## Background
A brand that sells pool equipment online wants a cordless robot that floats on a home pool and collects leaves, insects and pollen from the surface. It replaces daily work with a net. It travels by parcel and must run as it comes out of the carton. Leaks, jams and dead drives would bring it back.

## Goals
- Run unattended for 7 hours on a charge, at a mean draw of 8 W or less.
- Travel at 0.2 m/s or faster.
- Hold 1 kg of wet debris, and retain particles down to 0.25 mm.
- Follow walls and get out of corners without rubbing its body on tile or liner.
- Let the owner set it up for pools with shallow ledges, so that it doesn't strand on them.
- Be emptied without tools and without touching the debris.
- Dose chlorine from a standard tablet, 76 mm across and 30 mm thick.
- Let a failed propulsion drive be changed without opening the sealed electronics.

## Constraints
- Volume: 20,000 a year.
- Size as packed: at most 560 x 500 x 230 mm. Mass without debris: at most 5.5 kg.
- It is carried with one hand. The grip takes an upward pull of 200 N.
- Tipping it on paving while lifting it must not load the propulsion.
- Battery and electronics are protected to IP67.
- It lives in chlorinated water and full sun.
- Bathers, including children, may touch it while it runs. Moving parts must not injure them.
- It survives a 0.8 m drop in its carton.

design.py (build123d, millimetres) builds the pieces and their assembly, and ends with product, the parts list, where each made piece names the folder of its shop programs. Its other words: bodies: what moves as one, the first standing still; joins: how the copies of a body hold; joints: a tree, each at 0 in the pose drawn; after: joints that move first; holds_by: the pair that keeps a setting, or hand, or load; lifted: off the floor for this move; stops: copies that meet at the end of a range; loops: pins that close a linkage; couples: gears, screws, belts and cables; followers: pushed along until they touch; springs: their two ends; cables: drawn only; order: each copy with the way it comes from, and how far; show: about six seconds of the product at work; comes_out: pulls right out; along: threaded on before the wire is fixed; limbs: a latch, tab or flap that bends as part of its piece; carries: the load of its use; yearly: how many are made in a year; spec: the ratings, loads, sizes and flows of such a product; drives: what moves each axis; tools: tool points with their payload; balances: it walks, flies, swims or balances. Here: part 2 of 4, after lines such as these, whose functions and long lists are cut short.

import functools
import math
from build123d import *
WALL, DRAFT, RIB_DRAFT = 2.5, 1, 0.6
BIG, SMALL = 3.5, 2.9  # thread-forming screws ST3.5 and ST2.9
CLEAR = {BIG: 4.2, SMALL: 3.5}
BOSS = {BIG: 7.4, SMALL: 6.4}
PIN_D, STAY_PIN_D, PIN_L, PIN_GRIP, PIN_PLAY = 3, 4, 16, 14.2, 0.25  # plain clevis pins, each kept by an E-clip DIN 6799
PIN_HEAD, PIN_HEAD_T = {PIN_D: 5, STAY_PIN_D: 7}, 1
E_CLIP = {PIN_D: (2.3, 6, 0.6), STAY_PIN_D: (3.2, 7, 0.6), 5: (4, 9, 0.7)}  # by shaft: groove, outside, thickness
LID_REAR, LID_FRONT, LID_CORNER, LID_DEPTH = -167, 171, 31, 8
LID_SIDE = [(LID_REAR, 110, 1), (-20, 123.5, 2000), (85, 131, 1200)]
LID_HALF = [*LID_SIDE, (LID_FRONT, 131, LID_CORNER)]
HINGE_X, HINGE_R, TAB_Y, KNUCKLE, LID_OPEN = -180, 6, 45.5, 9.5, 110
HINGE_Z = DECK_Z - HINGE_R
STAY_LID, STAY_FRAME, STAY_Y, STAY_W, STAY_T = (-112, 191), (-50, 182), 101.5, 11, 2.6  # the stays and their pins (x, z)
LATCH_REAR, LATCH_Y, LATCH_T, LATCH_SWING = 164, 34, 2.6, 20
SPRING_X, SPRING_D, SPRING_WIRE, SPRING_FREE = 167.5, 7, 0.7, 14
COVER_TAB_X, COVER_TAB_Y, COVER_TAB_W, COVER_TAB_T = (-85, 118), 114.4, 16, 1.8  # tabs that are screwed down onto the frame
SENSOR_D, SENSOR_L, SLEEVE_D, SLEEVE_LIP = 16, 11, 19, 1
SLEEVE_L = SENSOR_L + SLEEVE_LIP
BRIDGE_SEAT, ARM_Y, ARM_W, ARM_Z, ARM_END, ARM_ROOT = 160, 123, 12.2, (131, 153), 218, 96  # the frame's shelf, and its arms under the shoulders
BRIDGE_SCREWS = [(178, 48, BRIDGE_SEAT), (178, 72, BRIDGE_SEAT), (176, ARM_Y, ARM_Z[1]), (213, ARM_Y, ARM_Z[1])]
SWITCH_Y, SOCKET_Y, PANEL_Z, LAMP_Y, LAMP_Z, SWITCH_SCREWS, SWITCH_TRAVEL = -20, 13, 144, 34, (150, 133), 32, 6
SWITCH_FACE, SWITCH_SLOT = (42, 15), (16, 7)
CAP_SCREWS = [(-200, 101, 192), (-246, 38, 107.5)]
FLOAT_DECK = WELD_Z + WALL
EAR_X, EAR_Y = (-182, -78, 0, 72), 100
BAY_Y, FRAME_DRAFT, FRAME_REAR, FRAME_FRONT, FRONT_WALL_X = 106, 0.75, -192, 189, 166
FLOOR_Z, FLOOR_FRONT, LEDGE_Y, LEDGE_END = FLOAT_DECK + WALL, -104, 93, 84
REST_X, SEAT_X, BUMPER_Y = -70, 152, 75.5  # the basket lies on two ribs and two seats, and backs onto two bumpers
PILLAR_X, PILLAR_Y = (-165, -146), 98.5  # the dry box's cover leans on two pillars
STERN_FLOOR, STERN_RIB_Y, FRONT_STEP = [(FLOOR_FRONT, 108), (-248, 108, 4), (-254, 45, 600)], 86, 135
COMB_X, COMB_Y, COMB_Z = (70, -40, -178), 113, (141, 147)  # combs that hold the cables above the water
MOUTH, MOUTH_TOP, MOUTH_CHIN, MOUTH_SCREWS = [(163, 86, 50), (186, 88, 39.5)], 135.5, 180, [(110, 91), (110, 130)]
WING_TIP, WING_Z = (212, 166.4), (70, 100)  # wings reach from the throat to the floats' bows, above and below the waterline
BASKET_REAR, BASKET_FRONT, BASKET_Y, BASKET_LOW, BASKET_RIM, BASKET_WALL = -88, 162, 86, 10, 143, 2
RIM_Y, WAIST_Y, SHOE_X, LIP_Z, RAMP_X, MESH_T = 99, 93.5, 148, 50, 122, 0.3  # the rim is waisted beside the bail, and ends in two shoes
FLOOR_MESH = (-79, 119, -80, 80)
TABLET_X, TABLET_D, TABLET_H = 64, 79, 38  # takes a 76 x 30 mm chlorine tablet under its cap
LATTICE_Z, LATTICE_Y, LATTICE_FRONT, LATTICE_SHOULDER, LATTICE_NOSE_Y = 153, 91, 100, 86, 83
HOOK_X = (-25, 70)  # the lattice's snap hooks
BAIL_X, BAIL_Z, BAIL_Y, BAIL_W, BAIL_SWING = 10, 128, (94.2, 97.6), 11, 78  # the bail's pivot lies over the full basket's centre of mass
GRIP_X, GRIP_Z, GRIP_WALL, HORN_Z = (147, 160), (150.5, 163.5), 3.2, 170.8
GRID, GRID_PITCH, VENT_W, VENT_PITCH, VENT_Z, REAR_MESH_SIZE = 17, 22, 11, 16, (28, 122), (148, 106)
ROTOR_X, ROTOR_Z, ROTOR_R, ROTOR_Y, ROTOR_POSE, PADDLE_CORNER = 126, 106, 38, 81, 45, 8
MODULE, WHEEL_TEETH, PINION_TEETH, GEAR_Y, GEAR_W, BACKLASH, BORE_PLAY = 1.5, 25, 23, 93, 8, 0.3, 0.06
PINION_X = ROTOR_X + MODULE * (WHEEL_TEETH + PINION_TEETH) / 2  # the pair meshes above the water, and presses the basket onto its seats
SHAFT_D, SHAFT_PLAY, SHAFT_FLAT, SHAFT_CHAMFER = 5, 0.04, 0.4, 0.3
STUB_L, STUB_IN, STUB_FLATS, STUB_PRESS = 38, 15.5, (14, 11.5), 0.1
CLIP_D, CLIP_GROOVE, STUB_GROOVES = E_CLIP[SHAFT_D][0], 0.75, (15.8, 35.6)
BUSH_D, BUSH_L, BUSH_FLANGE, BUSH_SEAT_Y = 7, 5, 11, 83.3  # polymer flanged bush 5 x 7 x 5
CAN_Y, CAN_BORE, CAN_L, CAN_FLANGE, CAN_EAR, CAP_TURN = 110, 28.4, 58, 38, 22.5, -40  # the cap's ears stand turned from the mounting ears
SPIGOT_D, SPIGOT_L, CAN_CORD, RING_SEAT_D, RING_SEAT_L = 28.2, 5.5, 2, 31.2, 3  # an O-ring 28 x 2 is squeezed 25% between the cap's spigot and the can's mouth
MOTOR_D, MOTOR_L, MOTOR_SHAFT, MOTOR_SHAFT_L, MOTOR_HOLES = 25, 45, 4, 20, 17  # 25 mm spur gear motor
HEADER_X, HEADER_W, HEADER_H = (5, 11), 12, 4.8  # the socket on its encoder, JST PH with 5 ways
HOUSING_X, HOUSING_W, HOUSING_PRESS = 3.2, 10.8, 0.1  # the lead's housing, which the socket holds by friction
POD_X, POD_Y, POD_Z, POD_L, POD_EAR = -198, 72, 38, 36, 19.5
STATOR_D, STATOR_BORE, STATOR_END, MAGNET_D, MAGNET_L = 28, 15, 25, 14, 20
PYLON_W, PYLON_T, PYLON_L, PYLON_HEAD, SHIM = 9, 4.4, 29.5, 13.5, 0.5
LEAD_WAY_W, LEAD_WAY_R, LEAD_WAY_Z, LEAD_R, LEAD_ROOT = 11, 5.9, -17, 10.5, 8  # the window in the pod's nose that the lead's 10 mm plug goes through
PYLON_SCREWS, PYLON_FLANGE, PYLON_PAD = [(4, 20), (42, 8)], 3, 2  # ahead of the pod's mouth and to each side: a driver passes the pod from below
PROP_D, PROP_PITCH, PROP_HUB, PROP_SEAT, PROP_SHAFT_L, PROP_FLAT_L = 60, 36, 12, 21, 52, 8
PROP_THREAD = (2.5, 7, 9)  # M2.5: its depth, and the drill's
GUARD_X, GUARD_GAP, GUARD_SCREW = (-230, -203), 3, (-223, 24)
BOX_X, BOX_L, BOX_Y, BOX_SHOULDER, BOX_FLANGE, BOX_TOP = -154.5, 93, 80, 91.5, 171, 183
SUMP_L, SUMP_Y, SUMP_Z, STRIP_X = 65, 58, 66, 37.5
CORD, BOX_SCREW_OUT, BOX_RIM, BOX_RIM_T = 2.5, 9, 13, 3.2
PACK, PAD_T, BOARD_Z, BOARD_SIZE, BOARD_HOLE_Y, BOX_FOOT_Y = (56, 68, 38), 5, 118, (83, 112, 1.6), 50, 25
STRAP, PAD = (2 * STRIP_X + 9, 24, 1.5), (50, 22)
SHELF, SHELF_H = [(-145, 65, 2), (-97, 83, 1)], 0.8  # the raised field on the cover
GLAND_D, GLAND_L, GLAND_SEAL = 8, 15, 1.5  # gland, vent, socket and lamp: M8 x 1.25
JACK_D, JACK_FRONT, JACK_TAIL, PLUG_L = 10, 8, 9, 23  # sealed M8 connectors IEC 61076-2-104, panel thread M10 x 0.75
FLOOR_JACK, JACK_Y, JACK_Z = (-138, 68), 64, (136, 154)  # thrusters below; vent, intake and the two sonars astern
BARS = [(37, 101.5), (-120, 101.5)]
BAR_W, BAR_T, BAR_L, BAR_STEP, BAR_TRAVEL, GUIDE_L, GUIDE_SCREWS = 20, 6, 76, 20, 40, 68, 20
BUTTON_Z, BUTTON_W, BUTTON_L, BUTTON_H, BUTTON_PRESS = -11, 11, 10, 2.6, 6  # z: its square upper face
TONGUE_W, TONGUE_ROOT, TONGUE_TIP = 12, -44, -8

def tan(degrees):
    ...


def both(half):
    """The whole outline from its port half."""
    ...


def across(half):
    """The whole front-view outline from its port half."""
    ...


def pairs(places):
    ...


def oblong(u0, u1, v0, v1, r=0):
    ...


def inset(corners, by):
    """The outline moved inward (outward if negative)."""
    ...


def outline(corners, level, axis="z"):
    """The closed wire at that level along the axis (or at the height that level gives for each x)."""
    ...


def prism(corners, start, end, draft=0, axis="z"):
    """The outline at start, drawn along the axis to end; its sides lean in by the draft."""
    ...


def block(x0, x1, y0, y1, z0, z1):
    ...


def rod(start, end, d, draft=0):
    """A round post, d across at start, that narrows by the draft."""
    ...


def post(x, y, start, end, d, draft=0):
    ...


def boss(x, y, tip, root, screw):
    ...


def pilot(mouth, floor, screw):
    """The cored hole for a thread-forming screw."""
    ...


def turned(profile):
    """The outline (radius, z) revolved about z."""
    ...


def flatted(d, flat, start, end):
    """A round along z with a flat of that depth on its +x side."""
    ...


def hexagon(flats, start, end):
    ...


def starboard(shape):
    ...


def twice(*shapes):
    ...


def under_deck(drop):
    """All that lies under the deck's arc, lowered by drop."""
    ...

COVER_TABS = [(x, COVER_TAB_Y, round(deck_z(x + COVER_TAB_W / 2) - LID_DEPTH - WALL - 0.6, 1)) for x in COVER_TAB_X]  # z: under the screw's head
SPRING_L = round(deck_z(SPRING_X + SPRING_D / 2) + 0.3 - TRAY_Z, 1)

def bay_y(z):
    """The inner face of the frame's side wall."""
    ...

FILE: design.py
BOX_FEET = [(BOX_X + s * STRIP_X, y) for s in (1, -1) for y in (BOX_FOOT_Y, -BOX_FOOT_Y)]
PYLON_HOLES = pairs([(POD_X + x, POD_Y + y) for x, y in pairs(PYLON_SCREWS)])
GUIDE_HOLES = [(x + s * GUIDE_SCREWS, y) for x, y in pairs(BARS) for s in (1, -1)]
GUARD_SCREWS = pairs([(GUARD_SCREW[0], POD_Y + s * GUARD_SCREW[1]) for s in (1, -1)])
FLOAT_SCREWS = pairs([(x, EAR_Y) for x in EAR_X])
CAN_SCREWS = [PINION_X + s * CAN_EAR for s in (1, -1)]
CAP_EAR = Vector(CAN_EAR, 0).rotate(Axis.Z, -CAP_TURN)
FRAME_HOLES = [*((*STAY_FRAME, STAY_PIN_D + PIN_PLAY, side) for side in (1, -1)), (PINION_X, ROTOR_Z, 24, 1),
               *((PINION_X + s * CAP_EAR.X, ROTOR_Z + s * CAP_EAR.Y, 6.5, 1) for s in (1, -1))]  # x, z, diameter, side


def beside_lid(out, rear, front):
    """Port plan from the bay's wall to so far beyond the lid's edge."""
    return prism([(LID_REAR - 20, 100), *((x, y + out, r) for x, y, r in [(LID_REAR - 20, LID_SIDE[0][1] - 2, 0), *LID_SIDE[1:]]), (200, LID_HALF[-1][1] + out), (200, 100)], 150, 215) & block(rear, front, 90, 150, 140, 220)


def side_wall(out, top):
    return prism([(BAY_Y, FLOAT_DECK), (BAY_Y + out, FLOAT_DECK), (bay_y(top) + out, top), (bay_y(top), top)], FRAME_REAR, FRAME_FRONT, axis="x")


def pillar_pocket(grow=0):
    """What hollows a pillar from the wall's outer face."""
    return prism(inset(oblong(*PILLAR_X, FLOOR_Z - 2, BOX_TOP), WALL - grow), PILLAR_Y + WALL - 0.5 - grow, BAY_Y + 6, -RIB_DRAFT, "y")


def lug_plan(x, y, root, r):
    """A lug that stands out from the side wall and is rounded about (x, y)."""
    return [(x - r - 0.1, root), (x + r + 0.1, root), (x + r, y + r, r), (x - r, y + r, r)]


def tab_well(x, y, seat, grow=0):
    """The way down through the flange to a tab's screw."""
    return prism(lug_plan(x, y, bay_y(seat) + WALL - 0.2 - grow, 4 + grow), seat - grow, seat + 9, -DRAFT)


@functools.cache
def make_frame():
    front = FRONT_WALL_X + WALL
    (shelf_x, shelf_y, shelf_z), (tower_x, tower_y, tower_z) = CAP_SCREWS
    (arm_low, arm_top), arm_out, (stay_x, stay_z) = ARM_Z, ARM_Y + ARM_W / 2, STAY_FRAME
    bumper = [(FLOOR_FRONT - 1, FLOAT_DECK), (BASKET_REAR + 0.5, FLOAT_DECK), (BASKET_REAR + 0.4, FLOOR_Z + 4), (BASKET_REAR - 8, FLOOR_Z + 11), (FLOOR_FRONT - 1, FLOOR_Z + 11)]
    shelf_low, rest = BRIDGE_SEAT - 3, BASKET_RIM - WALL
    with BuildPart() as side:
        add((side_wall(WALL, 210) & under_deck(LID_DEPTH)) - block(front, 210, 90, 130, FRONT_STEP, 220))
        # top flange that the lid lies on, and a lip under the side cover's edge
        flange = beside_lid(4.2, LID_REAR, front) - block(-200, 200, 90, bay_y(185) + 1, 140, 220)
        add((flange & under_deck(LID_DEPTH)) - under_deck(LID_DEPTH + WALL))
        add(((beside_lid(4.2, LID_REAR + 8, 140) - beside_lid(2.2, -200, 200)) & under_deck(3.4)) - under_deck(LID_DEPTH + 1))
        # bosses under the side cover's tabs, reached through holes in the flange
        for x, y, z in COVER_TABS:
            seat = z - COVER_TAB_T
            add(prism(lug_plan(x, y, bay_y(z) + 1, BOSS[BIG] / 2), seat, seat - 11))
            add([pilot((x, y, seat), (x, y, seat - 11), BIG), tab_well(x, y, seat)], mode=Mode.SUBTRACT)
        teeth = (COMB_Z[0] - 3, sum(COMB_Z) / 2, COMB_Z[1] + 3)
        add([prism(oblong(x - 4, x + 4, z - 1.15, z + 1.15), bay_y(z) + 1, COMB_Y + 4, RIB_DRAFT, "y") for x in COMB_X for z in teeth])
        # ledge with webs to its screw bosses; rib and seat for the basket
        add(block(FLOOR_FRONT - 1, LEDGE_END, LEDGE_Y, BAY_Y + 1, FLOAT_DECK, FLOOR_Z))
        add([prism(oblong(x - 1, x + 1, y + 2, BAY_Y + 1), FLOOR_Z, FLOOR_Z + 8.5, RIB_DRAFT) for x, y in (*FLOAT_SCREWS, *GUIDE_HOLES) if y > 0])
        add(prism(oblong(REST_X - 1.6, REST_X + 1.6, LEDGE_Y - 0.3, BAY_Y + 2.2), FLOOR_Z, rest + 12, RIB_DRAFT) - block(REST_X - 3, REST_X + 3, 80, RIM_Y - 2.5, rest, 160))
        add([block(SEAT_X, front, LEDGE_Y, BAY_Y - 3, rest - 4.2, rest), prism(oblong(FRONT_WALL_X - 0.1, front, LEDGE_Y, bay_y(rest) + 1), rest - 4.2, BRIDGE_SEAT - 13, RIB_DRAFT)])
        # pillar for the dry box's cover, and the ribbed boss for a stay's pin
        add(prism(oblong(*PILLAR_X, PILLAR_Y, BAY_Y + 2.3), BOX_TOP, FLOOR_Z, -RIB_DRAFT) & block(-200, 0, 90, BAY_Y + 2, 80, 200))
        add(pillar_pocket(), mode=Mode.SUBTRACT)
        add(rod((stay_x, STAY_Y + PIN_GRIP - 0.3, stay_z), (stay_x, BAY_Y + 2, stay_z), 2 * STAY_PIN_D + 1, -RIB_DRAFT))
        add([prism(oblong(stay_x - u, stay_x + u, stay_z - v, stay_z + v), BAY_Y + 2, BAY_Y + 8.5, DRAFT, "y") for u, v in ((20, 1), (1, 10))])
        # bracket for the stern cap
        add(block(shelf_x - 6, FRAME_REAR + 1, bay_y(190) + 0.3, bay_y(190) + WALL, shelf_z - 12, shelf_z))
        add(block(shelf_x - 6, FRAME_REAR - 1, shelf_y - 5, bay_y(190) + 1, shelf_z - WALL, shelf_z))
        # the arm that takes the carrying handle's load: a deep channel, tied back to the side wall by two gussets; a ring locates the bridge
        add(prism([(ARM_Y - ARM_W / 2, arm_low), (arm_out, arm_low), (arm_out, arm_top + 1), (ARM_Y - ARM_W / 2, arm_top + 1)], ARM_END, FRONT_WALL_X, -0.5, "x")
            & block(160, 230, 100, 140, 120, arm_top))
        add(prism(oblong(ARM_Y - 3.6, ARM_Y + 3.6, 100, arm_top - 3.4), front + 1, ARM_END, -0.5, "x"), mode=Mode.SUBTRACT)
        add(block(FRONT_WALL_X, front + 1, bay_y(arm_low) + 0.5, arm_out, MOUTH_SCREWS[1][1], arm_top))
        gusset = prism([(ARM_ROOT, BAY_Y), (ARM_ROOT, BAY_Y + 5), (FRONT_WALL_X - 20, arm_out), (front, arm_out), (front, BAY_Y)], 120, 160)
        add([gusset & prism(oblong(80, front, z, z + 2.8), bay_y(z) + 1, 135, 0.5, "y") for z in (MOUTH_SCREWS[1][1], arm_top - 2.8)])
        add(post(*BRIDGE_SCREWS[2], arm_top + 1.5, BOSS[BIG] + 3.2) - post(*BRIDGE_SCREWS[2], arm_top + 1.5, BOSS[BIG] + 0.15, -5))
    with BuildPart() as frame:
        add(twice(side.part))
        # stern floor with its ribs and the opening for the dry box's sump
        add(prism(both(STERN_FLOOR), FLOAT_DECK, FLOOR_Z))
        add(twice(prism(oblong(-243, FLOOR_FRONT - 1, STERN_RIB_Y - 1.1, STERN_RIB_Y + 1.1), FLOOR_Z, FLOOR_Z + 16, RIB_DRAFT)))
        add(prism(oblong(FLOOR_FRONT - WALL, FLOOR_FRONT - 0.2, -BAY_Y - 1, BAY_Y + 1), FLOOR_Z, FLOOR_Z + 12, RIB_DRAFT))
        add(twice(prism(bumper, BUMPER_Y - 2, BUMPER_Y + 2, axis="y") & prism(oblong(-120, -80, BUMPER_Y - 1.2, BUMPER_Y + 1.2), FLOAT_DECK, 110, RIB_DRAFT)))
        add([post(x, y, BOX_SHOULDER, FLOOR_Z, 9, -3) for x, y in BOX_FEET])
        add(prism(oblong(BOX_X - SUMP_L / 2 - 0.4, BOX_X + SUMP_L / 2 + 0.4, -SUMP_Y - 0.4, SUMP_Y + 0.4, 6), 80, 95), mode=Mode.SUBTRACT)
        add(twice(prism(oblong(FLOOR_JACK[0] - 8.5, FLOOR_JACK[0] + 8.5, 50, FLOOR_JACK[1] + 8.5, 5), 80, 95),
                  block(shelf_x - 7, FRAME_REAR - 0.3, shelf_y - 5.4, 115, 80, 95)), mode=Mode.SUBTRACT)
        add(twice(post(tower_x, tower_y, tower_z, FLOOR_Z, 11.4, -DRAFT)))
        add(twice(post(tower_x, tower_y, tower_z - WALL, 80, 7.2, -DRAFT)), mode=Mode.SUBTRACT)
        # front wall and the shelf that the bridge is screwed to
        add(prism(oblong(FRONT_WALL_X, front + 0.2, -arm_out, arm_out), BRIDGE_SEAT - 14, 180, RIB_DRAFT) & under_deck(LID_DEPTH))
        add(prism(oblong(160, 175, -LATCH_Y - 4.5, LATCH_Y + 4.5), BRIDGE_SEAT, 185, -DRAFT), mode=Mode.SUBTRACT)
        add(prism(oblong(front - 1, 181.8, -80, 80, 1), shelf_low, BRIDGE_SEAT))
        gusset = [(front - 1, shelf_low + 1), (181, shelf_low + 1), (181, shelf_low - 1), (front - 1, BRIDGE_SEAT - 13)]
        add([prism(gusset, y - 0.9, y + 0.9, axis="y") for y in (-78, -60, -41, 41, 60, 78)])
        # seat for the intake motor's can
        add(prism(oblong(PINION_X - CAN_EAR - 5, FRAME_FRONT - 0.5, ROTOR_Z - CAN_FLANGE / 2, ROTOR_Z + CAN_FLANGE / 2, 3), BAY_Y + 1.5, CAN_Y, axis="y"))
        add([rod((x, CAN_Y + WALL, ROTOR_Z), (x, CAN_Y, ROTOR_Z), BOSS[SMALL]) for x in CAN_SCREWS])
        add([pilot((x, CAN_Y + WALL, ROTOR_Z), (x, BAY_Y, ROTOR_Z), SMALL) for x in CAN_SCREWS], mode=Mode.SUBTRACT)
        # bosses for the intake mouth
        for (y, z), root in zip(MOUTH_SCREWS, (FRAME_FRONT - 10, front)):
            add(twice(rod((FRAME_FRONT, y, z), (root, y, z), BOSS[SMALL])))
            add(twice(pilot((FRAME_FRONT, y, z), (root + 1.5, y, z), SMALL)), mode=Mode.SUBTRACT)
        # screw bosses and holes
        bosses = [*((x, y, BIG) for x, y in (*FLOAT_SCREWS, *GUARD_SCREWS)), *((x, y, SMALL) for x, y in GUIDE_HOLES)]
        add([boss(x, y, FLOOR_Z + 9, FLOOR_Z, screw) for x, y, screw in bosses])
        add([pilot((x, y, FLOAT_DECK), (x, y, FLOOR_Z + 9), screw) for x, y, screw in bosses], mode=Mode.SUBTRACT)
        add([post(x, y, FLOAT_DECK - PYLON_PAD, BOX_SHOULDER - 0.5, BOSS[SMALL]) for x, y in PYLON_HOLES])
        add([pilot((x, y, FLOAT_DECK - PYLON_PAD), (x, y, BOX_SHOULDER), SMALL) for x, y in PYLON_HOLES], mode=Mode.SUBTRACT)
        add([post(x, y, 80, 95, CLEAR[BIG]) for x, y in BOX_FEET], mode=Mode.SUBTRACT)
        add([post(x, y, z - 4, z + 1, CLEAR[BIG]) for x, y, z in pairs([*CAP_SCREWS, *BRIDGE_SCREWS])], mode=Mode.SUBTRACT)
        add([rod((x, s * 104, z), (x, s * 118, z), d) for x, z, d, s in FRAME_HOLES], mode=Mode.SUBTRACT)
    return frame.part


def mouth_body(depth):
    return Solid.make_loft([outline(oblong(depth - y, y - depth, low + 1.1 * depth, 200, 9 - depth), x, "x") for x, y, low in MOUTH], ruled=True)


MOUTH_SIDE = [(150, MOUTH_TOP - 0.5), (MOUTH[1][0], MOUTH_TOP), (MOUTH[1][0], WING_Z[0]), (MOUTH_CHIN, 42), (MOUTH_CHIN - 5, 20), (150, 20)]
WING_SWEEP = (WING_TIP[0] - MOUTH[1][0]) / (WING_TIP[1] - MOUTH[1][1])


def ahead_of_wings(depth):
    """All that lies ahead of the wings' face, set back by depth."""
    x, y, _ = MOUTH[1]
    return prism(both([(x - depth, y), (x - depth + (250 - y) * WING_SWEEP, 250), (320, 250)]), -50, 200)


def make_intake_mouth():  # leads all the surface between the bows into the basket, and shuts the gears off from ahead
    throat_x, (low, high), post_y = MOUTH[1][0], WING_Z, ARM_Y - ARM_W / 2 - 1
    wing = [(80, low), (WING_TIP[1], low, 8), (WING_TIP[1], high, 5), (post_y + 16, high, 10), (post_y, high + 16, 10), (post_y, MOUTH_TOP, 4), (80, MOUTH_TOP)]
    with BuildPart() as mouth:
        add(mouth_body(0) & prism(MOUTH_SIDE, -100, 100, axis="y"))
        add(twice((prism(wing, 170, 230, axis="x") & ahead_of_wings(WALL + 0.2)) - ahead_of_wings(0)))
        # sunk seats for the screws, and a finger that keeps the pinion on its shaft
        add([rod((FRAME_FRONT, y, z), (FRAME_FRONT + 9, y, z), 9.6, -DRAFT) - ahead_of_wings(1) for y, z in across(MOUTH_SCREWS)])
        add(prism(oblong(GEAR_Y - 3, GEAR_Y - 0.8, ROTOR_Z - 6, ROTOR_Z + 6), PINION_X - 6, throat_x, -RIB_DRAFT, "x"))
        add(mouth_body(WALL), mode=Mode.SUBTRACT)
        add([rod((FRAME_FRONT + start, y, z), (FRAME_FRONT + 10, y, z), d, -DRAFT) for y, z in across(MOUTH_SCREWS) for start, d in ((0, CLEAR[SMALL]), (WALL, 6.4))], mode=Mode.SUBTRACT)
    return mouth.part


GUARD_ROOF = FLOAT_DECK - WALL - 0.3


def make_stern_guard():  # a tunnel round a propeller, notched for the screwdriver
    r, (rear, front), (x, y) = PROP_D / 2 + GUARD_GAP, GUARD_X, GUARD_SCREW
    with BuildPart() as guard:
        add(prism(across([(r + WALL, POD_Z - r - WALL, r), (r + WALL, 95)]), front, rear, DRAFT, "x") & block(-240, -190, -50, 50, -5, FLOAT_DECK))
        add(prism(across([(r, POD_Z - r, r - 2), (r, GUARD_ROOF, 2)]), front, rear, -RIB_DRAFT, "x"), mode=Mode.SUBTRACT)
        add(twice(post(x, y, 78, 90, CLEAR[BIG]), prism([(rear - 1, y - 4), (x + 4, y - 3.7, 3.5), (x + 4, y + 3.7, 3.5), (rear - 1, y + 4)], 0, POD_Z)), mode=Mode.SUBTRACT)
    return guard.part


# ---------------------------------------------------------------- basket
BASKET_PLAN = oblong(BASKET_REAR, BASKET_FRONT + 20, -BASKET_Y, BASKET_Y, 8)
BASKET_SIDE = [(-110, BASKET_LOW), (RAMP_X, BASKET_LOW, 12), (BASKET_FRONT + 30, LIP_Z + 30), (BASKET_FRONT + 30, 170), (-110, 170)]
BASKET_FLOOR = BASKET_LOW + BASKET_WALL


def basket_body(depth):
    return prism(inset(BASKET_PLAN, depth), BASKET_RIM, 0, DRAFT) & prism(inset(BASKET_SIDE, depth), -100, 100, axis="y")


def basket_vents(grow, start, end):
    return [prism(oblong(k * VENT_PITCH - VENT_W / 2 - grow, k * VENT_PITCH + VENT_W / 2 + grow, VENT_Z[0] - grow, VENT_Z[1] + grow, 5), start, end, axis="x") for k in range(-4, 5)]


@functools.cache
def make_basket():
    spots = [(-68 + i * GRID_PITCH, j * GRID_PITCH) for i in range(9) for j in range(-3, 4)]
    step = BAIL_X - BAIL_W / 2  # the raised bail stops against the rim's step
    rim = both([(BASKET_REAR - 3, RIM_Y, 6), (step, RIM_Y, 0.5), (step, WAIST_Y), (SHOE_X - 6, WAIST_Y, 3), (SHOE_X, RIM_Y, 3), (BASKET_FRONT, RIM_Y)])
    with BuildPart() as basket:
        add(basket_body(0))
        add(prism(rim, BASKET_RIM - WALL, BASKET_RIM))
        add(twice(rod((BAIL_X, BAIL_Y[0] - 0.2, BAIL_Z), (BAIL_X, BASKET_Y - 1, BAIL_Z), 2 * STAY_PIN_D + 1, -3)))
        add(basket_body(BASKET_WALL), mode=Mode.SUBTRACT)
        add(twice(rod((ROTOR_X, BUSH_SEAT_Y + BUSH_L - 1, ROTOR_Z), (ROTOR_X, BUSH_SEAT_Y, ROTOR_Z), BUSH_FLANGE + 2, -3)))
        add(prism([(BASKET_FRONT, 0), (BASKET_FRONT - 1.5, BASKET_RIM + 1), (200, BASKET_RIM + 1), (200, 0)], -100, 100, axis="y"), mode=Mode.SUBTRACT)
        # holder for a chlorine tablet
        add(post(TABLET_X, 0, BASKET_FLOOR + TABLET_H, BASKET_FLOOR, TABLET_D + 3, -RIB_DRAFT) - post(TABLET_X, 0, BASKET_FLOOR + TABLET_H, BASKET_FLOOR, TABLET_D, RIB_DRAFT))
        with BuildSketch(Plane.XY.offset(BASKET_LOW)):
            with Locations(*(p for p in spots if math.dist(p, (TABLET_X, 0)) > TABLET_D / 2 + GRID)):
                RectangleRounded(GRID, GRID, 2)
            with Locations((TABLET_X, 0)), GridLocations(12, 0, 5, 1):
                SlotOverall(44, 2.5, rotation=90)
        extrude(amount=BASKET_WALL, mode=Mode.SUBTRACT)
        add(basket_vents(0, BASKET_REAR - 1, BASKET_REAR + 6), mode=Mode.SUBTRACT)
        add(rod((ROTOR_X, -100, ROTOR_Z), (ROTOR_X, 100, ROTOR_Z), BUSH_D - 0.06), mode=Mode.SUBTRACT)
        add(rod((BAIL_X, -100, BAIL_Z), (BAIL_X, 100, BAIL_Z), STAY_PIN_D + PIN_PLAY), mode=Mode.SUBTRACT)
        # notches for the frame's ribs, and slots for the lattice's hooks
        add(twice(block(REST_X - 1.3, REST_X + 1.3, RIM_Y - 2.8, 110, 135, 150)), mode=Mode.SUBTRACT)
        add(twice(*(block(x - 5.3, x + 5.3, LATTICE_Y - 3.4, LATTICE_Y - 0.1, 135, 150) for x in HOOK_X)), mode=Mode.SUBTRACT)
    return basket.part


def make_floor_mesh():  # woven PP filter cloth, 180 microns and 41% open, drawn as a sheet
    with BuildPart() as mesh:
        with BuildSketch():
            add(Face(outline(oblong(*FLOOR_MESH, 6), 0)))
            with Locations((TABLET_X, 0)):
                Circle(TABLET_D / 2 + 3, mode=Mode.SUBTRACT)
        extrude(amount=MESH_T)
    return mesh.part


def make_rear_mesh():  # woven PP filter cloth, 180 microns and 41% open, drawn as a sheet
    with BuildPart() as mesh:
        with BuildSketch():
            RectangleRounded(*REAR_MESH_SIZE, 4)
        extrude(amount=MESH_T)
    return mesh.part


def make_tablet_cap():  # a soft plug whose bead presses on the holder's wall
    r = TABLET_D / 2
    with BuildPart() as cap:
        add(turned([(0, 0), (r - 1.8, 0), (r - 1.7, -6), (r - 0.5, -6), (r + 0.35, -4.5), (r + 0.35, -3.5), (r - 0.05, -2.5), (r - 0.02, 0), (r + 3, 0), (r + 3, 2, 0.8), (0, 2)]))
        add(prism(oblong(-1, 1, -20, 20, 0.9), 2, 10, RIB_DRAFT))
        with BuildSketch():
            with Locations(*((s * x, 0) for s in (1, -1) for x in (9, 17, 25))):
                SlotOverall(40, 2.5, rotation=90)
        extrude(amount=2, mode=Mode.SUBTRACT)
    return cap.part


BAIL_ARM = Pos(BAIL_X, 0, BAIL_Z) * Rot(0, BAIL_SWING - 90, 0)


def on_bail(along, above):
    """A point (x, z) of the folded bail's arm, from its pivot."""
    p = (BAIL_ARM * Pos(along, 0, above)).position
    return p.X, p.Z


def make_basket_handle():  # a bail; folded forward, its feet lie on the rim's shoes and its horns under the lid
    (rear, front), (low, top), r = GRIP_X, GRIP_Z, BAIL_W / 2
    arm = [(*on_bail(-r, r), r), (*on_bail(-r, -r), r), (*on_bail(130, -r), 4), (rear + 4, BASKET_RIM, 1), (front + 0.5, BASKET_RIM, 1),
           (front, HORN_Z, 1), (rear + 5, HORN_Z + 0.9, 1), (rear + 3, top + 1), (*on_bail(136, r), 4)]
    lean = 20 * tan(RIB_DRAFT)
    section = [(BAIL_Y[0], 0), (BAIL_Y[0] + lean, -20), (BAIL_Y[1] - lean, -20), (BAIL_Y[1], 0), (BAIL_Y[1] - lean, 20), (BAIL_Y[0] + lean, 20)]
    with BuildPart() as bail:
        add(prism(oblong(rear, front, -BAIL_Y[0] - 1, BAIL_Y[0] + 1), low, top, DRAFT))
        fillet(bail.edges().filter_by(Axis.Y).group_by(Axis.Z)[-1], 2)
        add(prism(oblong(rear + GRIP_WALL, front - GRIP_WALL, -BAIL_Y[1], BAIL_Y[1]), low, top - GRIP_WALL, DRAFT), mode=Mode.SUBTRACT)
        add(twice(prism(arm, 90, 100, axis="y") & prism(section, -10, 170, axis="x").moved(BAIL_ARM)))
        add(rod((BAIL_X, -100, BAIL_Z), (BAIL_X, 100, BAIL_Z), STAY_PIN_D + PIN_PLAY), mode=Mode.SUBTRACT)
    return bail.part


# ---------------------------------------------------------------- intake rotor and its drive
def paddle_windows(grow, start, end, axis):
    """Five windows near the edge of each of two opposite paddles."""
    return [prism(oblong(s * (ROTOR_R - 17 - grow), s * (ROTOR_R - 3.5 + grow), 31 * k - 12.5 - grow, 31 * k + 12.5 + grow, 1.5), start, end, axis=axis) for s in (1, -1) for k in range(-2, 3)]


def stub_seat(floor, shoulder, mouth, play=-STUB_PRESS):
    """The hole for a stub, with a flat from its floor to the shoulder."""
    d = SHAFT_D - SHAFT_PLAY + play
    return [flatted(d, SHAFT_FLAT - (SHAFT_D - d + max(play, 0)) / 2, floor, mouth), post(0, 0, shoulder, mouth, d)]


def make_intake_rotor():
    blade = [(-ROTOR_R, -0.9), (0, -1.3), (ROTOR_R, -0.9), (ROTOR_R, 0.9), (0, 1.3), (-ROTOR_R, 0.9)]
    with BuildPart() as rotor:
        with PolarLocations(0, 2, angular_range=180):
            add(prism(blade, -ROTOR_Y, ROTOR_Y) & prism(oblong(-ROTOR_R, ROTOR_R, 0.6 - ROTOR_Y, ROTOR_Y - 0.6, PADDLE_CORNER), -2, 2, axis="y"))
        add([post(0, 0, s * ROTOR_Y, s * (ROTOR_Y - STUB_IN - 2), SHAFT_D + 4.5) for s in (1, -1)])
        add([*paddle_windows(0, -2, 2, "x"), *paddle_windows(0, -2, 2, "y")], mode=Mode.SUBTRACT)
        for s in (1, -1):
            floor = ROTOR_Y - STUB_IN
            add(stub_seat(s * floor, s * (floor + STUB_FLATS[0] - 0.5), s * ROTOR_Y), mode=Mode.SUBTRACT)
    return rotor.part


def shaft(length, flats):
    """A 5 mm shaft along z from 0 with chamfered ends and flats between the given heights."""
    r = (SHAFT_D - SHAFT_PLAY) / 2
    with BuildPart() as bar:
        Cylinder(r, length, align=(Align.CENTER, Align.CENTER, Align.MIN))
        chamfer(bar.edges().filter_by(GeomType.CIRCLE), SHAFT_CHAMFER)
        add([block(SHAFT_D / 2 - SHAFT_FLAT, 5, -5, 5, z0, z1) for z0, z1 in flats], mode=Mode.SUBTRACT)
    return bar.part

def make_rotor_stub():
    with BuildPart() as stub:
        add(shaft(STUB_L, [(-1, STUB_FLATS[0]), (STUB_L - STUB_FLATS[1], STUB_L + 1)]))
        add([turned(oblong(CLIP_D / 2, SHAFT_D, z, z + CLIP_GROOVE)) for z in STUB_GROOVES], mode=Mode.SUBTRACT)
    return stub.part


def toothed(teeth):
    """An involute spur gear's blank, 20 degrees, with a tooth on the x axis."""
    pitch = MODULE * teeth / 2
    base, tip, root = pitch * math.cos(math.radians(20)), pitch + MODULE, pitch - 1.25 * MODULE
    involute = lambda r: math.tan(a := math.acos(min(base / r, 1))) - a
    half = lambda r: (math.pi * MODULE - BACKLASH) / 4 / pitch + involute(pitch) - involute(r)
    at = lambda r, angle: (r * math.cos(angle), r * math.sin(angle), 0)
    start = max(base, root)
    radii = [start + (tip - start) * k / 4 for k in range(5)]
    edges = []
    for k in range(teeth):
        a, step = 2 * math.pi * k / teeth, 2 * math.pi / teeth
        edges += [Edge.make_spline([at(r, a + s * half(r)) for r in radii]) for s in (-1, 1)]
        edges += [Edge.make_line(at(root, a + s * half(start)), at(start, a + s * half(start))) for s in (-1, 1) if start > root]
        edges += [Edge.make_three_point_arc(*(at(tip, a + s * half(tip)) for s in (-1, 0, 1))),
                  Edge.make_three_point_arc(at(root, a + half(start)), at(root, a + step / 2), at(root, a + step - half(start)))]
    return Solid.extrude(Face(Wire(edges)), (0, 0, GEAR_W))


WHEEL_HUB = BUSH_SEAT_Y + BUSH_L + 0.3 - GEAR_Y


def make_rotor_gear():  # slides onto the stub's flat, and an E-clip keeps it
    rim, hub_end, shoulder = MODULE * WHEEL_TEETH / 2 - 4.5, WHEEL_HUB, ROTOR_Y - STUB_IN + STUB_L - STUB_FLATS[1] - GEAR_Y
    with BuildPart() as gear:
        add(toothed(WHEEL_TEETH))
        add([turned([(5, z), (rim, z), (rim - 0.1, z + way * 2.8), (5.1, z + way * 2.8)]) for z, way in ((0, 1), (GEAR_W, -1))], mode=Mode.SUBTRACT)
        add(post(0, 0, 0, hub_end, 10, DRAFT))
        add(stub_seat(GEAR_W, shoulder + 0.3, hub_end, BORE_PLAY), mode=Mode.SUBTRACT)
    return gear.part


def make_motor_pinion():  # slides onto the motor shaft's flat
    rim = MODULE * PINION_TEETH / 2 - 4.5
    with BuildPart() as pinion:
        add(toothed(PINION_TEETH))
        add(turned([(5, 0), (rim, 0), (rim - 0.1, 5.5), (5.1, 5.5)]), mode=Mode.SUBTRACT)
        add(flatted(MOTOR_SHAFT + BORE_PLAY, 0.5, 0, GEAR_W), mode=Mode.SUBTRACT)
    return pinion.part


def eared_flange(d, ear, start, end):
    """A disc with two ears on the x axis."""
    return post(0, 0, start, end, d) + prism(oblong(-ear - 4, ear + 4, -4.2, 4.2, 4), start, end)


def make_can_cap():  # its spigot carries the O-ring, and centres in the can's bore beyond it
    r, end = SPIGOT_D / 2, WALL + SPIGOT_L
    with BuildPart() as cap:
        add(eared_flange(CAN_FLANGE, CAN_EAR, 0, WALL))
        add(post(0, 0, 0, -3.5, 11, DRAFT))
        add(turned([(MOTOR_D / 2 + 0.2, WALL), (r, WALL), (r - (SPIGOT_L - 0.6) * tan(RIB_DRAFT), end - 0.6), (r - 0.4, end), (MOTOR_D / 2 + 0.3, end)]))
        add([post(0, 0, -3.5, -0.7, 7.75), post(0, 0, -1, 1, MOTOR_SHAFT + 1), post(0, 0, 0.3, WALL, 7.1)], mode=Mode.SUBTRACT)
        add([post(x, y, 0, WALL, d) for s in (1, -1) for x, y, d in ((0, s * MOTOR_HOLES / 2, 3.2), (s * CAN_EAR, 0, CLEAR[SMALL]))], mode=Mode.SUBTRACT)
    return cap.part


def make_motor_can():  # z = 0 at its mouth; the cap is screwed to two ears, and the other two go onto the frame
    with BuildPart() as can:
        add([eared_flange(CAN_FLANGE, CAN_EAR, 0, 3).rotate(Axis.Z, turn) for turn in (0, -CAP_TURN)])
        add(post(0, 0, 3, CAN_L + WALL, CAN_BORE + 4.4, RIB_DRAFT))
        add(post(0, 0, 3, RING_SEAT_L + 2.2, RING_SEAT_D + 4.4, 10))
        add([boss(s * CAN_EAR, 0, 8, 3, SMALL) for s in (1, -1)])
        add([post(0, 0, 0, CAN_L, CAN_BORE, RIB_DRAFT), post(0, 0, CAN_L, CAN_L + WALL, GLAND_D + 0.2)], mode=Mode.SUBTRACT)
        add([post(0, 0, 0, RING_SEAT_L, RING_SEAT_D), post(0, 0, 0.6, 0, RING_SEAT_D, -35)], mode=Mode.SUBTRACT)  # the O-ring's seat and its lead-in
        add([pilot((s * CAN_EAR, 0, 0), (s * CAN_EAR, 0, 8), SMALL) for s in (1, -1)], mode=Mode.SUBTRACT)
        with PolarLocations(CAN_EAR, 2, -CAP_TURN):
            add(post(0, 0, 0, 3, CLEAR[SMALL]), mode=Mode.SUBTRACT)
    return can.part


# ---------------------------------------------------------------- thrusters; z runs aft from the pod's mouth, x up
PYLON_TOP = FLOAT_DECK - PYLON_PAD - POD_Z
BUSH_FRONT = STATOR_END + 1
LEAD_WAY = across([(LEAD_WAY_W / 2, LEAD_WAY_R, 4), (LEAD_WAY_W / 2 + 0.3, 20)])


@functools.cache
def make_pod():
    r, fore, ((aft_z, aft_y), (front_z, front_y)) = STATOR_D / 2 + 0.1, -PYLON_L, PYLON_SCREWS
    side = [(aft_y + 4, 3.6 - aft_z, 3.5), (aft_y + 4, -3.8 - aft_z, 3.5), (front_y + 4.6, -4.2 - aft_z, 3), (front_y + 4, -4 - front_z, 4)]
    flange = [(0, 3.9 - aft_z), *side, (0, -4.2 - front_z), *across(side)[len(side):]]
    under = [(-30, 30 * tan(RIB_DRAFT)), (0, 0), (30, 30 * tan(RIB_DRAFT)), (30, 9), (-30, 9)]
    with BuildPart() as pod:
        add(turned([(0, 0), (r + 2.4, 0), (r + 2.2, -STATOR_END - 2, 8), (r - 3, -POD_L + 1.5, 6), (0, -POD_L)]))
        add(prism(oblong(-PYLON_W / 2, PYLON_W / 2, fore, -1.5, PYLON_W / 2), PYLON_TOP - PYLON_HEAD, PYLON_TOP, axis="x"))
        add(prism(flange, PYLON_TOP, PYLON_TOP - 5, axis="x") & prism([(PYLON_TOP - PYLON_FLANGE + up, y) for y, up in under], -60, 10))
        add(prism(oblong(-PYLON_T / 2, PYLON_T / 2, fore + 1, -2.5, 2.1), r, PYLON_TOP - PYLON_HEAD, axis="x"))
        add(prism(oblong(-POD_EAR - 3.2, POD_EAR + 3.2, -3.3, 3.3, 3.1), 0, -11, RIB_DRAFT))
        # stator seat, and the boss for the front bush
        add(turned([(0, 0), (r, 0), (r - 0.08, -STATOR_END), (r - 1.4, -STATOR_END), (r - 4.6, -POD_L + 4), (5.7, -POD_L + 3.4), (5.5, -BUSH_FRONT),
                    (BUSH_D / 2 - 0.03, -BUSH_FRONT), (BUSH_D / 2 - 0.03, -BUSH_FRONT - BUSH_L + 0.8), (3, -BUSH_FRONT - BUSH_L + 0.8), (2.9, -POD_L + 2.8), (0, -POD_L + 2.8)]), mode=Mode.SUBTRACT)
        # the plug goes in at the mouth and aslant out of this window, ahead of its stator
        add(prism(LEAD_WAY, LEAD_WAY_Z, -POD_L - 1), mode=Mode.SUBTRACT)
        add([pilot((s * POD_EAR, 0, 0), (s * POD_EAR, 0, -9), SMALL) for s in (1, -1)], mode=Mode.SUBTRACT)
        add([rod((PYLON_TOP, y, -z), (PYLON_TOP - PYLON_FLANGE, y, -z), CLEAR[SMALL]) for z, y in pairs(PYLON_SCREWS)], mode=Mode.SUBTRACT)
        add(prism(oblong(-2, 2, fore + WALL, -1.5 - WALL, 1.8), PYLON_TOP, PYLON_TOP - PYLON_HEAD + 3.5, RIB_DRAFT, "x"), mode=Mode.SUBTRACT)
    return pod.part


def make_pod_cap():
    r = STATOR_D / 2
    with BuildPart() as cap:
        add(eared_flange(STATOR_D + 5, POD_EAR - 0.6, 0, WALL))
        add(turned([(r - 1.8, 0), (r, 0), (r - 0.04, -3.4), (r - 0.5, -4), (r - 1.7, -4)]))
        add(post(0, 0, 0, -2, BUSH_FLANGE + 0.5, 2))
        add([post(0, 0, -2, WALL, BUSH_D - 0.06), *(post(s * POD_EAR, 0, 0, WALL, CLEAR[SMALL]) for s in (1, -1))], mode=Mode.SUBTRACT)
        with PolarLocations(9, 4, 45):  # water for the bushes
            add(post(0, 0, 0, WALL, 2), mode=Mode.SUBTRACT)
    return cap.part


def make_propeller_shaft():
    d, threaded, drilled = PROP_THREAD
    r, floor = 0.41 * d, PROP_SHAFT_L - drilled
    with BuildPart() as bar:
        add(shaft(PROP_SHAFT_L, [(PROP_SHAFT_L - PROP_FLAT_L, PROP_SHAFT_L + 1)]))
        add([post(0, 0, PROP_SHAFT_L - threaded, PROP_SHAFT_L, d), turned([(0, PROP_SHAFT_L), (r, PROP_SHAFT_L), (r, floor), (0, floor - 0.6 * r)])], mode=Mode.SUBTRACT)
    return bar.part


BLADE_Z = PROP_SEAT - 7


def helicoid(section, sweep):
    """The section (radius, height) screwed at the propeller's pitch through sweep degrees."""
    angles = [sweep * (k / 8 - 0.5) for k in range(9)]
    return Solid.make_loft([outline(section, 0, "y").moved(Pos(0, 0, BLADE_Z + PROP_PITCH * a / 360) * Rot(0, 0, a)) for a in angles])


@functools.cache
def make_port_propeller():
    r, end = PROP_D / 2, PROP_SEAT + WALL
    blade = helicoid([(4, -1.45), (r + 2, -0.55), (r + 2, 0.55), (4, 1.45)], 110) & prism([(4.6, -2.6), (23, -19, 8), (r + 2.6, 0, 24), (23, 19, 8), (4.6, 2.6)], 0, 30)
    with BuildPart() as propeller:
        add(turned([(0, 5.5), (PROP_HUB / 2 - 0.15, 5.5), (PROP_HUB / 2, BLADE_Z), (PROP_HUB / 2 - 0.17, end, 1.5), (0, end)]))
        with PolarLocations(0, 3):
            add(blade)
        add([flatted(SHAFT_D + 0.04, SHAFT_FLAT, 5, PROP_SEAT), post(0, 0, PROP_SEAT - PROP_FLAT_L + 0.4, 5, SHAFT_D + 0.1, -DRAFT), post(0, 0, PROP_SEAT, end, 2.7)], mode=Mode.SUBTRACT)
    return propeller.part


def make_starboard_propeller():
    return starboard(make_port_propeller())


# ---------------------------------------------------------------- dry box
BOX_PLAN = oblong(BOX_X - BOX_L / 2, BOX_X + BOX_L / 2, -BOX_Y, BOX_Y, 6)
SUMP_PLAN = oblong(BOX_X - SUMP_L / 2, BOX_X + SUMP_L / 2, -SUMP_Y, SUMP_Y, 6)
BOX_MOUTH, BOX_FLOOR, PACK_Z = BOX_FLANGE + 4, BOX_SHOULDER + WALL, SUMP_Z + WALL
STRAP_Z = PACK_Z + PACK[2] + 0.68 * PAD_T
# The cover's front screws go in from below, out of sight of the window; the others from above.
FRONT_SCREWS, REAR_SCREWS = ([(BOX_X + s * (BOX_L / 2 + BOX_SCREW_OUT), y) for y in (-68, -25, 25, 68)] for s in (1, -1))
TOP_SCREWS = [*REAR_SCREWS, *pairs([(BOX_X, BOX_Y + BOX_SCREW_OUT)])]
BOARD_HOLES = [(BOX_X + s * STRIP_X, y) for s in (1, -1) for y in (BOARD_HOLE_Y, -BOARD_HOLE_Y)]
STRAP_HOLES = [(BOX_X + s * STRIP_X, 0) for s in (1, -1)]


def on_box(y, z):
    """A place on the box's rear wall: its z axis points out of it, its x axis to port."""
    return Plane((BOX_X - BOX_L / 2 + (BOX_MOUTH - z) * tan(DRAFT), y, z), x_dir=(0, 1, 0), z_dir=(-1, 0, -tan(DRAFT))).location


SWITCH, SOCKET, VENT = on_box(SWITCH_Y, PANEL_Z), on_box(SOCKET_Y, PANEL_Z), on_box(-JACK_Y, JACK_Z[0])
LAMP, CHARGE_LAMP = (on_box(LAMP_Y, z) for z in LAMP_Z)
WALL_JACKS = [on_box(JACK_Y, JACK_Z[1]), on_box(-JACK_Y, JACK_Z[1]), on_box(JACK_Y, JACK_Z[0])]
FLOOR_JACKS = [Plane((x, y, BOX_SHOULDER), x_dir=(1, 0, 0), z_dir=(0, 0, -1)).location for x, y in pairs([FLOOR_JACK])]
WALL_HOLES = [*((place, JACK_D + 0.2) for place in WALL_JACKS), *((place, GLAND_D + 0.3) for place in (SOCKET, LAMP, CHARGE_LAMP, VENT)),
              *((SWITCH * Pos(s * SWITCH_SCREWS / 2, 0, 0), 3.2) for s in (1, -1))]


def centred(length, width, r):
    return oblong(-length / 2, length / 2, -width / 2, width / 2, r)


def box_body(depth):
    return (prism(inset(BOX_PLAN, depth), BOX_MOUTH, BOX_SHOULDER + depth, DRAFT) + prism(inset(SUMP_PLAN, depth), BOX_SHOULDER + depth, SUMP_Z + depth, DRAFT))


def box_ring(inner, outer, start, end, draft=0):
    """A wall round the box between two distances from its mouth's outer edge."""
    return prism(inset(BOX_PLAN, -outer), start, end, draft) - prism(inset(BOX_PLAN, -inner), start, end, -draft)


@functools.cache
def make_dry_box():
    posts = [*((x, y, BOARD_Z) for x, y in BOARD_HOLES), *((x, y, STRAP_Z) for x, y in STRAP_HOLES)]
    with BuildPart() as box:
        add(box_body(0))
        add(prism(inset(BOX_PLAN, -BOX_RIM), BOX_FLANGE - BOX_RIM_T, BOX_FLANGE))
        add([boss(x, y, BOX_FLANGE - 8.5, BOX_FLANGE - 1, SMALL) for x, y in TOP_SCREWS])
        add(box_ring(3.2, 5, BOX_FLANGE, BOX_MOUTH, DRAFT))
        add(box_body(WALL), mode=Mode.SUBTRACT)
        add([boss(x, y, z, BOX_FLOOR, SMALL) for x, y, z in posts])
        add([boss(x, y, BOX_FLOOR + 11, BOX_FLOOR, BIG) for x, y in BOX_FEET])
        add(twice(prism(oblong(BOX_X - 18, BOX_X + 18, PACK[1] / 2 + 0.3, PACK[1] / 2 + 2), PACK_Z, PACK_Z + 7, DRAFT)))
        add([prism(oblong(BOX_X + s * (PACK[0] / 2 + 0.1), BOX_X + s * (SUMP_L / 2 - 1.5), y - 0.9, y + 0.9), PACK_Z, BOX_FLOOR - 2, RIB_DRAFT) for s in (1, -1) for y in (-15, 15)])
        add([pilot((x, y, z), (x, y, BOX_FLOOR), SMALL) for x, y, z in posts], mode=Mode.SUBTRACT)
        add([pilot((x, y, BOX_SHOULDER), (x, y, BOX_FLOOR + 8.7), BIG) for x, y in BOX_FEET], mode=Mode.SUBTRACT)
        add([post(x, y, BOX_FLANGE - 4, BOX_FLANGE, CLEAR[SMALL]) for x, y in FRONT_SCREWS], mode=Mode.SUBTRACT)
        add([pilot((x, y, BOX_FLANGE), (x, y, BOX_FLANGE - 8.5), SMALL) for x, y in TOP_SCREWS], mode=Mode.SUBTRACT)
        add([post(0, 0, 1, -WALL - 1, d).moved(place) for place, d in (*WALL_HOLES, *((place, JACK_D + 0.2) for place in FLOOR_JACKS))], mode=Mode.SUBTRACT)
        add(prism(centred(*SWITCH_SLOT, 1), 1, -WALL - 1).moved(SWITCH), mode=Mode.SUBTRACT)
    return box.part


@functools.cache
def make_box_cover():
    under = BOX_TOP - WALL
    lug = [(HINGE_X - 8, BOX_TOP), (HINGE_X - 2.8, HINGE_Z + 3.2, 3.3), (HINGE_X + 2.4, HINGE_Z + 3.2, 3.3), (HINGE_X + 14, BOX_TOP)]
    arm = oblong(PILLAR_X[0] - 16, PILLAR_X[0] - 0.4, BOX_Y + BOX_RIM - 2.1, PILLAR_Y + 5.5, 1)
    rib = [(BOX_X + x, z) for x, z in across([(BOX_L / 2 + 1, under + 1), (BOX_L / 2 + 1, BOX_MOUTH + 1), (BOX_L / 2 - 4, BOX_MOUTH + 1), (BOX_L / 2 - 10, BOX_FLANGE - 4)])]
    with BuildPart() as cover:
        add(prism(inset(BOX_PLAN, -BOX_RIM), BOX_FLANGE, BOX_TOP, DRAFT))
        fillet(cover.edges().group_by(Axis.Z)[-1], 1.2)
        add(prism(both(SHELF), BOX_TOP, BOX_TOP + SHELF_H, 20))
        add(twice(prism(arm, BOX_FLANGE, BOX_TOP - 0.2, DRAFT)))  # two arms pass the hinge's load to the frame's pillars
        add([prism(inset(BOX_PLAN, 2 - BOX_RIM), BOX_FLANGE, under, DRAFT), *twice(prism(inset(arm, 2.4), BOX_FLANGE, under, DRAFT))], mode=Mode.SUBTRACT)
        add(twice(prism(rib, TAB_Y, TAB_Y + 5, axis="y") & prism(oblong(-220, -90, TAB_Y + 1.1, TAB_Y + 3.5), BOX_TOP, 160, RIB_DRAFT)))
        add(box_ring(0.5, 2.7, under, BOX_FLANGE + 0.8 * CORD, RIB_DRAFT))  # the tongue that squeezes the cord
        add([boss(x, y, BOX_FLANGE, under, SMALL) for x, y in (*FRONT_SCREWS, *TOP_SCREWS)])
        add([pilot((x, y, BOX_FLANGE), (x, y, under), SMALL) for x, y in FRONT_SCREWS], mode=Mode.SUBTRACT)
        add([post(x, y, BOX_TOP, BOX_FLANGE, CLEAR[SMALL], RIB_DRAFT) for x, y in TOP_SCREWS], mode=Mode.SUBTRACT)
        add(twice(prism(lug, TAB_Y, TAB_Y + 6, axis="y") & prism(oblong(HINGE_X - 9, HINGE_X + 15, TAB_Y + 0.2, TAB_Y + 4.4), BOX_TOP, 210, RIB_DRAFT)))
        add(rod((HINGE_X, -60, HINGE_Z), (HINGE_X, 60, HINGE_Z), PIN_D + PIN_PLAY), mode=Mode.SUBTRACT)
    return cover.part


def make_switch_gasket():
    with BuildPart() as gasket:
        with BuildSketch():
            RectangleRounded(*SWITCH_FACE, 3)
            RectangleRounded(*SWITCH_SLOT, 1, mode=Mode.SUBTRACT)
            with GridLocations(SWITCH_SCREWS, 0, 2, 1):
                Circle(1.6, mode=Mode.SUBTRACT)
        extrude(amount=GLAND_SEAL)
    return gasket.part


def make_battery_strap():
    with BuildPart() as strap:
        with BuildSketch():
            RectangleRounded(*STRAP[:2], 3)
            with GridLocations(2 * STRIP_X, 0, 2, 1):
                Circle(CLEAR[SMALL] / 2, mode=Mode.SUBTRACT)
        extrude(amount=STRAP[2])
    return strap.part


def make_battery_pad():
    with BuildPart() as pad:
        with BuildSketch():
            RectangleRounded(*PAD, 2)
        extrude(amount=PAD_T)
    return pad.part


def make_main_board():
    with BuildPart() as board:
        with BuildSketch():
            Rectangle(*BOARD_SIZE[:2])
            with GridLocations(2 * STRIP_X, 2 * BOARD_HOLE_Y, 2, 2):
                Circle(1.6, mode=Mode.SUBTRACT)
        extrude(amount=BOARD_SIZE[2])
    return board.part


# ---------------------------------------------------------------- anti-stranding bars; z = 0 at the top, the button toward -y
BAR_HEAD = 6


def bar_windows(grow, start, end):
    """One for each of the bar's heights, wide enough for a fingertip."""
    w, tops = BUTTON_W / 2 + 1 + grow, [BUTTON_Z + 0.4 - drop for drop in range(0, BAR_TRAVEL + 1, BAR_STEP)]
    return [block(-w, w, start, end, z - BUTTON_L - 0.4 - grow, z + grow) for z in tops]


def make_bar_guide():
    step, w, t = -BAR_HEAD - BAR_TRAVEL, BAR_W / 2, BAR_T / 2
    with BuildPart() as guide:
        add(prism(oblong(-GUIDE_SCREWS - 5, GUIDE_SCREWS + 5, -6, 6, 3), 0, -WALL))
        add(prism(oblong(-w - 4.5, w + 4.5, -t - 2.8, t + 2.8, 1.5), -WALL, step - 2, 0.5))
        add(twice(prism(across([(GUIDE_SCREWS + 3, -1), (w + 3, -26)]), 3, 6, axis="y") & prism(oblong(-30, 30, 3.7, 5.6), -1, -30, 0.5)))  # gussets
        add(prism(oblong(-w - 2.6, w + 2.6, -t - 2.3, t + 2.3, 1.5), step - 2, -GUIDE_L, 0.5))
        add([prism(oblong(-w - 2.4, w + 2.4, -t - 0.62, t + 0.62), 0, step, 0.5), prism(oblong(-w - 0.2, w + 0.2, -t - 0.2, t + 0.2), step, -GUIDE_L, -0.5)], mode=Mode.SUBTRACT)
        add(bar_windows(0, -8, 0), mode=Mode.SUBTRACT)
        add([post(s * GUIDE_SCREWS, 0, 0, -WALL, CLEAR[SMALL]) for s in (1, -1)], mode=Mode.SUBTRACT)
    return guide.part


def make_bar():
    w, t, tongue, foot = BAR_W / 2, BAR_T / 2, TONGUE_W / 2, BUTTON_Z - BUTTON_L
    side = [(-w - 1.7, 0), (w + 1.7, 0), (w + 1.7, -BAR_HEAD), (w, -BAR_HEAD), (w, -BAR_L, 4), (-w, -BAR_L, 4), (-w, -BAR_HEAD), (-w - 1.7, -BAR_HEAD)]
    with BuildPart() as bar:
        add(prism(side, -t, t, 0.5, "y"))
        add(prism(oblong(2 - w, w - 2, 2 - BAR_L, -2, 2), t, 2 - t, DRAFT, "y"), mode=Mode.SUBTRACT)
        # a sprung tongue: its button's ramp lets the bar be pulled down, and its square face carries the robot until it is pressed in
        add(block(-tongue - 1.4, tongue + 1.4, -t, 0, TONGUE_ROOT, TONGUE_TIP + 1.4) - block(-tongue, tongue, -5, 1, TONGUE_ROOT - 1, TONGUE_TIP), mode=Mode.SUBTRACT)
        add(prism([(-t, foot), (-t - BUTTON_H, foot + 3.4, 1), (-t - BUTTON_H, BUTTON_Z, 0.3), (-t, BUTTON_Z)], -BUTTON_W / 2, BUTTON_W / 2, axis="x"))
        add(prism(oblong(2 - BUTTON_W / 2, BUTTON_W / 2 - 2, foot + 4, BUTTON_Z - 2.4, 0.5), 2 - t, -t - 0.4, 3, "y"), mode=Mode.SUBTRACT)
    return bar.part


def make_sensor_sleeve():  # its wall and lip keep the transducer off the bridge
    bore, r = SENSOR_D / 2 - 0.15, SLEEVE_D / 2
    with BuildPart() as sleeve:
        add(turned([(bore - 0.8, 0), (r, 0, 0.3), (r, SLEEVE_L, 0.5), (bore, SLEEVE_L), (bore, SLEEVE_LIP), (bore - 0.8, SLEEVE_LIP)]))
    return sleeve.part


def make_latch_spring():
    with BuildPart() as spring:
        add(turned(oblong(SPRING_D / 2 - SPRING_WIRE, SPRING_D / 2, 0, SPRING_L)))
    return spring.part


# ---------------------------------------------------------------- bought parts
def pan_screw(d, length, head, high, point):
    """A cross-recessed pan head screw: the head bears on z = 0, the shank points down."""
    with BuildPart() as screw:
        add(turned([(0, -length), (d / 2 - point * 0.5, -length), (d / 2, point - length), (d / 2, 0), (head / 2, 0), (head / 2, high, high * 0.55), (0, high)]))
        with PolarLocations(0, 2, angular_range=180):
            add(block(-d * 0.45, d * 0.45, -d * 0.1, d * 0.1, high * 0.45, high), mode=Mode.SUBTRACT)
    return screw.part


def tapping_screw(d, length):
    return pan_screw(d, length, 1.89 * d, 0.83 * d, 0.8 * d)


def ring(bore, outside, length):
    with BuildPart() as part:
        add(turned(oblong(bore / 2, outside / 2, 0, length)))
    return part.part


def clevis_pin(d):
    """The head bears on z = 0, the shank points down."""
    groove, _, t = E_CLIP[d]
    with BuildPart() as pin:
        add(turned([(0, -PIN_L), (d / 2 - 0.3, -PIN_L), (d / 2, 0.3 - PIN_L), (d / 2, 0), (PIN_HEAD[d] / 2, 0), (PIN_HEAD[d] / 2, PIN_HEAD_T, 0.4), (0, PIN_HEAD_T)]))
        add(turned(oblong(groove / 2, d, -PIN_GRIP - t - 0.05, -PIN_GRIP)), mode=Mode.SUBTRACT)
    return pin.part


def e_clip(shaft_d):
    """Open toward +x."""
    groove, outside, t = E_CLIP[shaft_d]
    with BuildPart() as clip:
        add(ring(groove, outside, t))
        add(block(0, 5, -0.42 * groove, 0.42 * groove, 0, 1), mode=Mode.SUBTRACT)
    return clip.part


def make_bush():
    """The flange lies under z = 0 on the housing's face; the sleeve points up."""
    with BuildPart() as bush:
        add(turned([(SHAFT_D / 2 + 0.02, -1), (BUSH_FLANGE / 2, -1), (BUSH_FLANGE / 2, 0), (BUSH_D / 2, 0), (BUSH_D / 2, BUSH_L - 1.3), (BUSH_D / 2 - 0.3, BUSH_L - 1), (SHAFT_D / 2 + 0.02, BUSH_L - 1)]))
    return bush.part


def make_stator():
    """The potted root of its lead fills the pod's window, and keys it."""
    with BuildPart() as stator:
        add(ring(STATOR_BORE, STATOR_D, STATOR_END - 4))
        add(prism(inset(LEAD_WAY, 0.3), 0, -LEAD_ROOT) & post(0, 0, 0, -LEAD_ROOT, STATOR_D))
    return stator.part


def make_gear_motor():
    """Gearbox face at z = 0, body above it."""
    with BuildPart() as motor:
        add(turned([(0, 3), (MOTOR_SHAFT / 2 + 0.03, 3), (MOTOR_SHAFT / 2 + 0.03, -2), (3.5, -2), (3.5, 0), (MOTOR_D / 2, 0), (MOTOR_D / 2, 19), (12.2, 19), (12.2, 41), (11, 41), (11, MOTOR_L), (0, MOTOR_L)]))
        add([post(0, s * MOTOR_HOLES / 2, 0, 6, 3) for s in (1, -1)], mode=Mode.SUBTRACT)
        add(block(*HEADER_X, -HEADER_W / 2, HEADER_W / 2, MOTOR_L, MOTOR_L + HEADER_H))
        add(make_motor_plug(HOUSING_W - HOUSING_PRESS), mode=Mode.SUBTRACT)
    return motor.part


def make_motor_plug(width=HOUSING_W):
    """In its place on the motor; a rib keys it."""
    with BuildPart() as housing:
        add(block(HOUSING_X, HEADER_X[1] - 1, -width / 2, width / 2, MOTOR_L + 0.6, MOTOR_L + HEADER_H - 1))
        add(block(HOUSING_X, HEADER_X[1] - 1, -2, 2, MOTOR_L + 1, MOTOR_L + HEADER_H - 0.5))
    return housing.part


def make_motor_shaft():
    with BuildPart() as output:
        add([flatted(MOTOR_SHAFT, 0.5, -MOTOR_SHAFT_L, 10 - MOTOR_SHAFT_L), post(0, 0, 10 - MOTOR_SHAFT_L, 3, MOTOR_SHAFT)])
    return output.part


def make_shaft_seal():
    """Its back lies on z = 0; the lip opens upward, toward the pool."""
    with BuildPart() as seal:
        add(turned([(MOTOR_SHAFT / 2, 0.6), (2.3, 0), (4, 0), (4, 2.8), (3.2, 2.8), (3.2, 1), (2.7, 1), (2.6, 2.4), (MOTOR_SHAFT / 2, 2.4)]))
    return seal.part


def make_can_o_ring():
    with BuildPart() as o_ring:
        Torus((SPIGOT_D + RING_SEAT_D) / 4, CAN_CORD / 2)
    return o_ring.part


def make_box_o_ring():
    path = outline(inset(BOX_PLAN, -1.6), BOX_FLANGE + 0.4 * CORD)
    with BuildPart() as cord:
        add(Solid.sweep(Face(Wire.make_circle(CORD / 2, Plane(path @ 0, z_dir=path % 0))), path))
    return cord.part


def gland(length, bore):
    """M8 x 1.25: its sealing face on z = 0, the thread below."""
    with BuildPart() as part:
        add([post(0, 0, -8, 0, GLAND_D), post(0, 0, 0, 1, 13), hexagon(12, 1, 4.5), turned([(0, 4.5), (5.5, 4.5), (5.5, length, 2), (0, length)])])
        if bore:
            add(post(0, 0, -8, length, bore), mode=Mode.SUBTRACT)
    return part.part


def thin_nut(d, flats, high):
    with BuildPart() as nut:
        add(hexagon(flats, 0, high))
        Hole(d / 2)
    return nut.part


def make_jack():
    """Fitted from inside: its flange bears on z = 0, the thread points out."""
    with BuildPart() as jack:
        add([post(0, 0, -JACK_TAIL, -2, 9), hexagon(14, -2, 0), post(0, 0, 0, JACK_FRONT, JACK_D)])
        add(post(0, 0, JACK_FRONT - 7, JACK_FRONT, 8), mode=Mode.SUBTRACT)
    return jack.part


def make_plug():
    """Moulded onto its lead: the screw ring bears on z = 0, the thread below."""
    with BuildPart() as plug:
        add(turned([(0, -6), (4, -6), (4, 0), (5, 0), (5, 6), (4.4, 6), (4.4, PLUG_L - 7), (3, PLUG_L), (0, PLUG_L)]))
    return plug.part


def make_battery():
    with BuildPart() as pack:
        add(prism(oblong(-PACK[0] / 2, PACK[0] / 2, 0, PACK[2], 9), -PACK[1] / 2, PACK[1] / 2, axis="y"))
    return pack.part
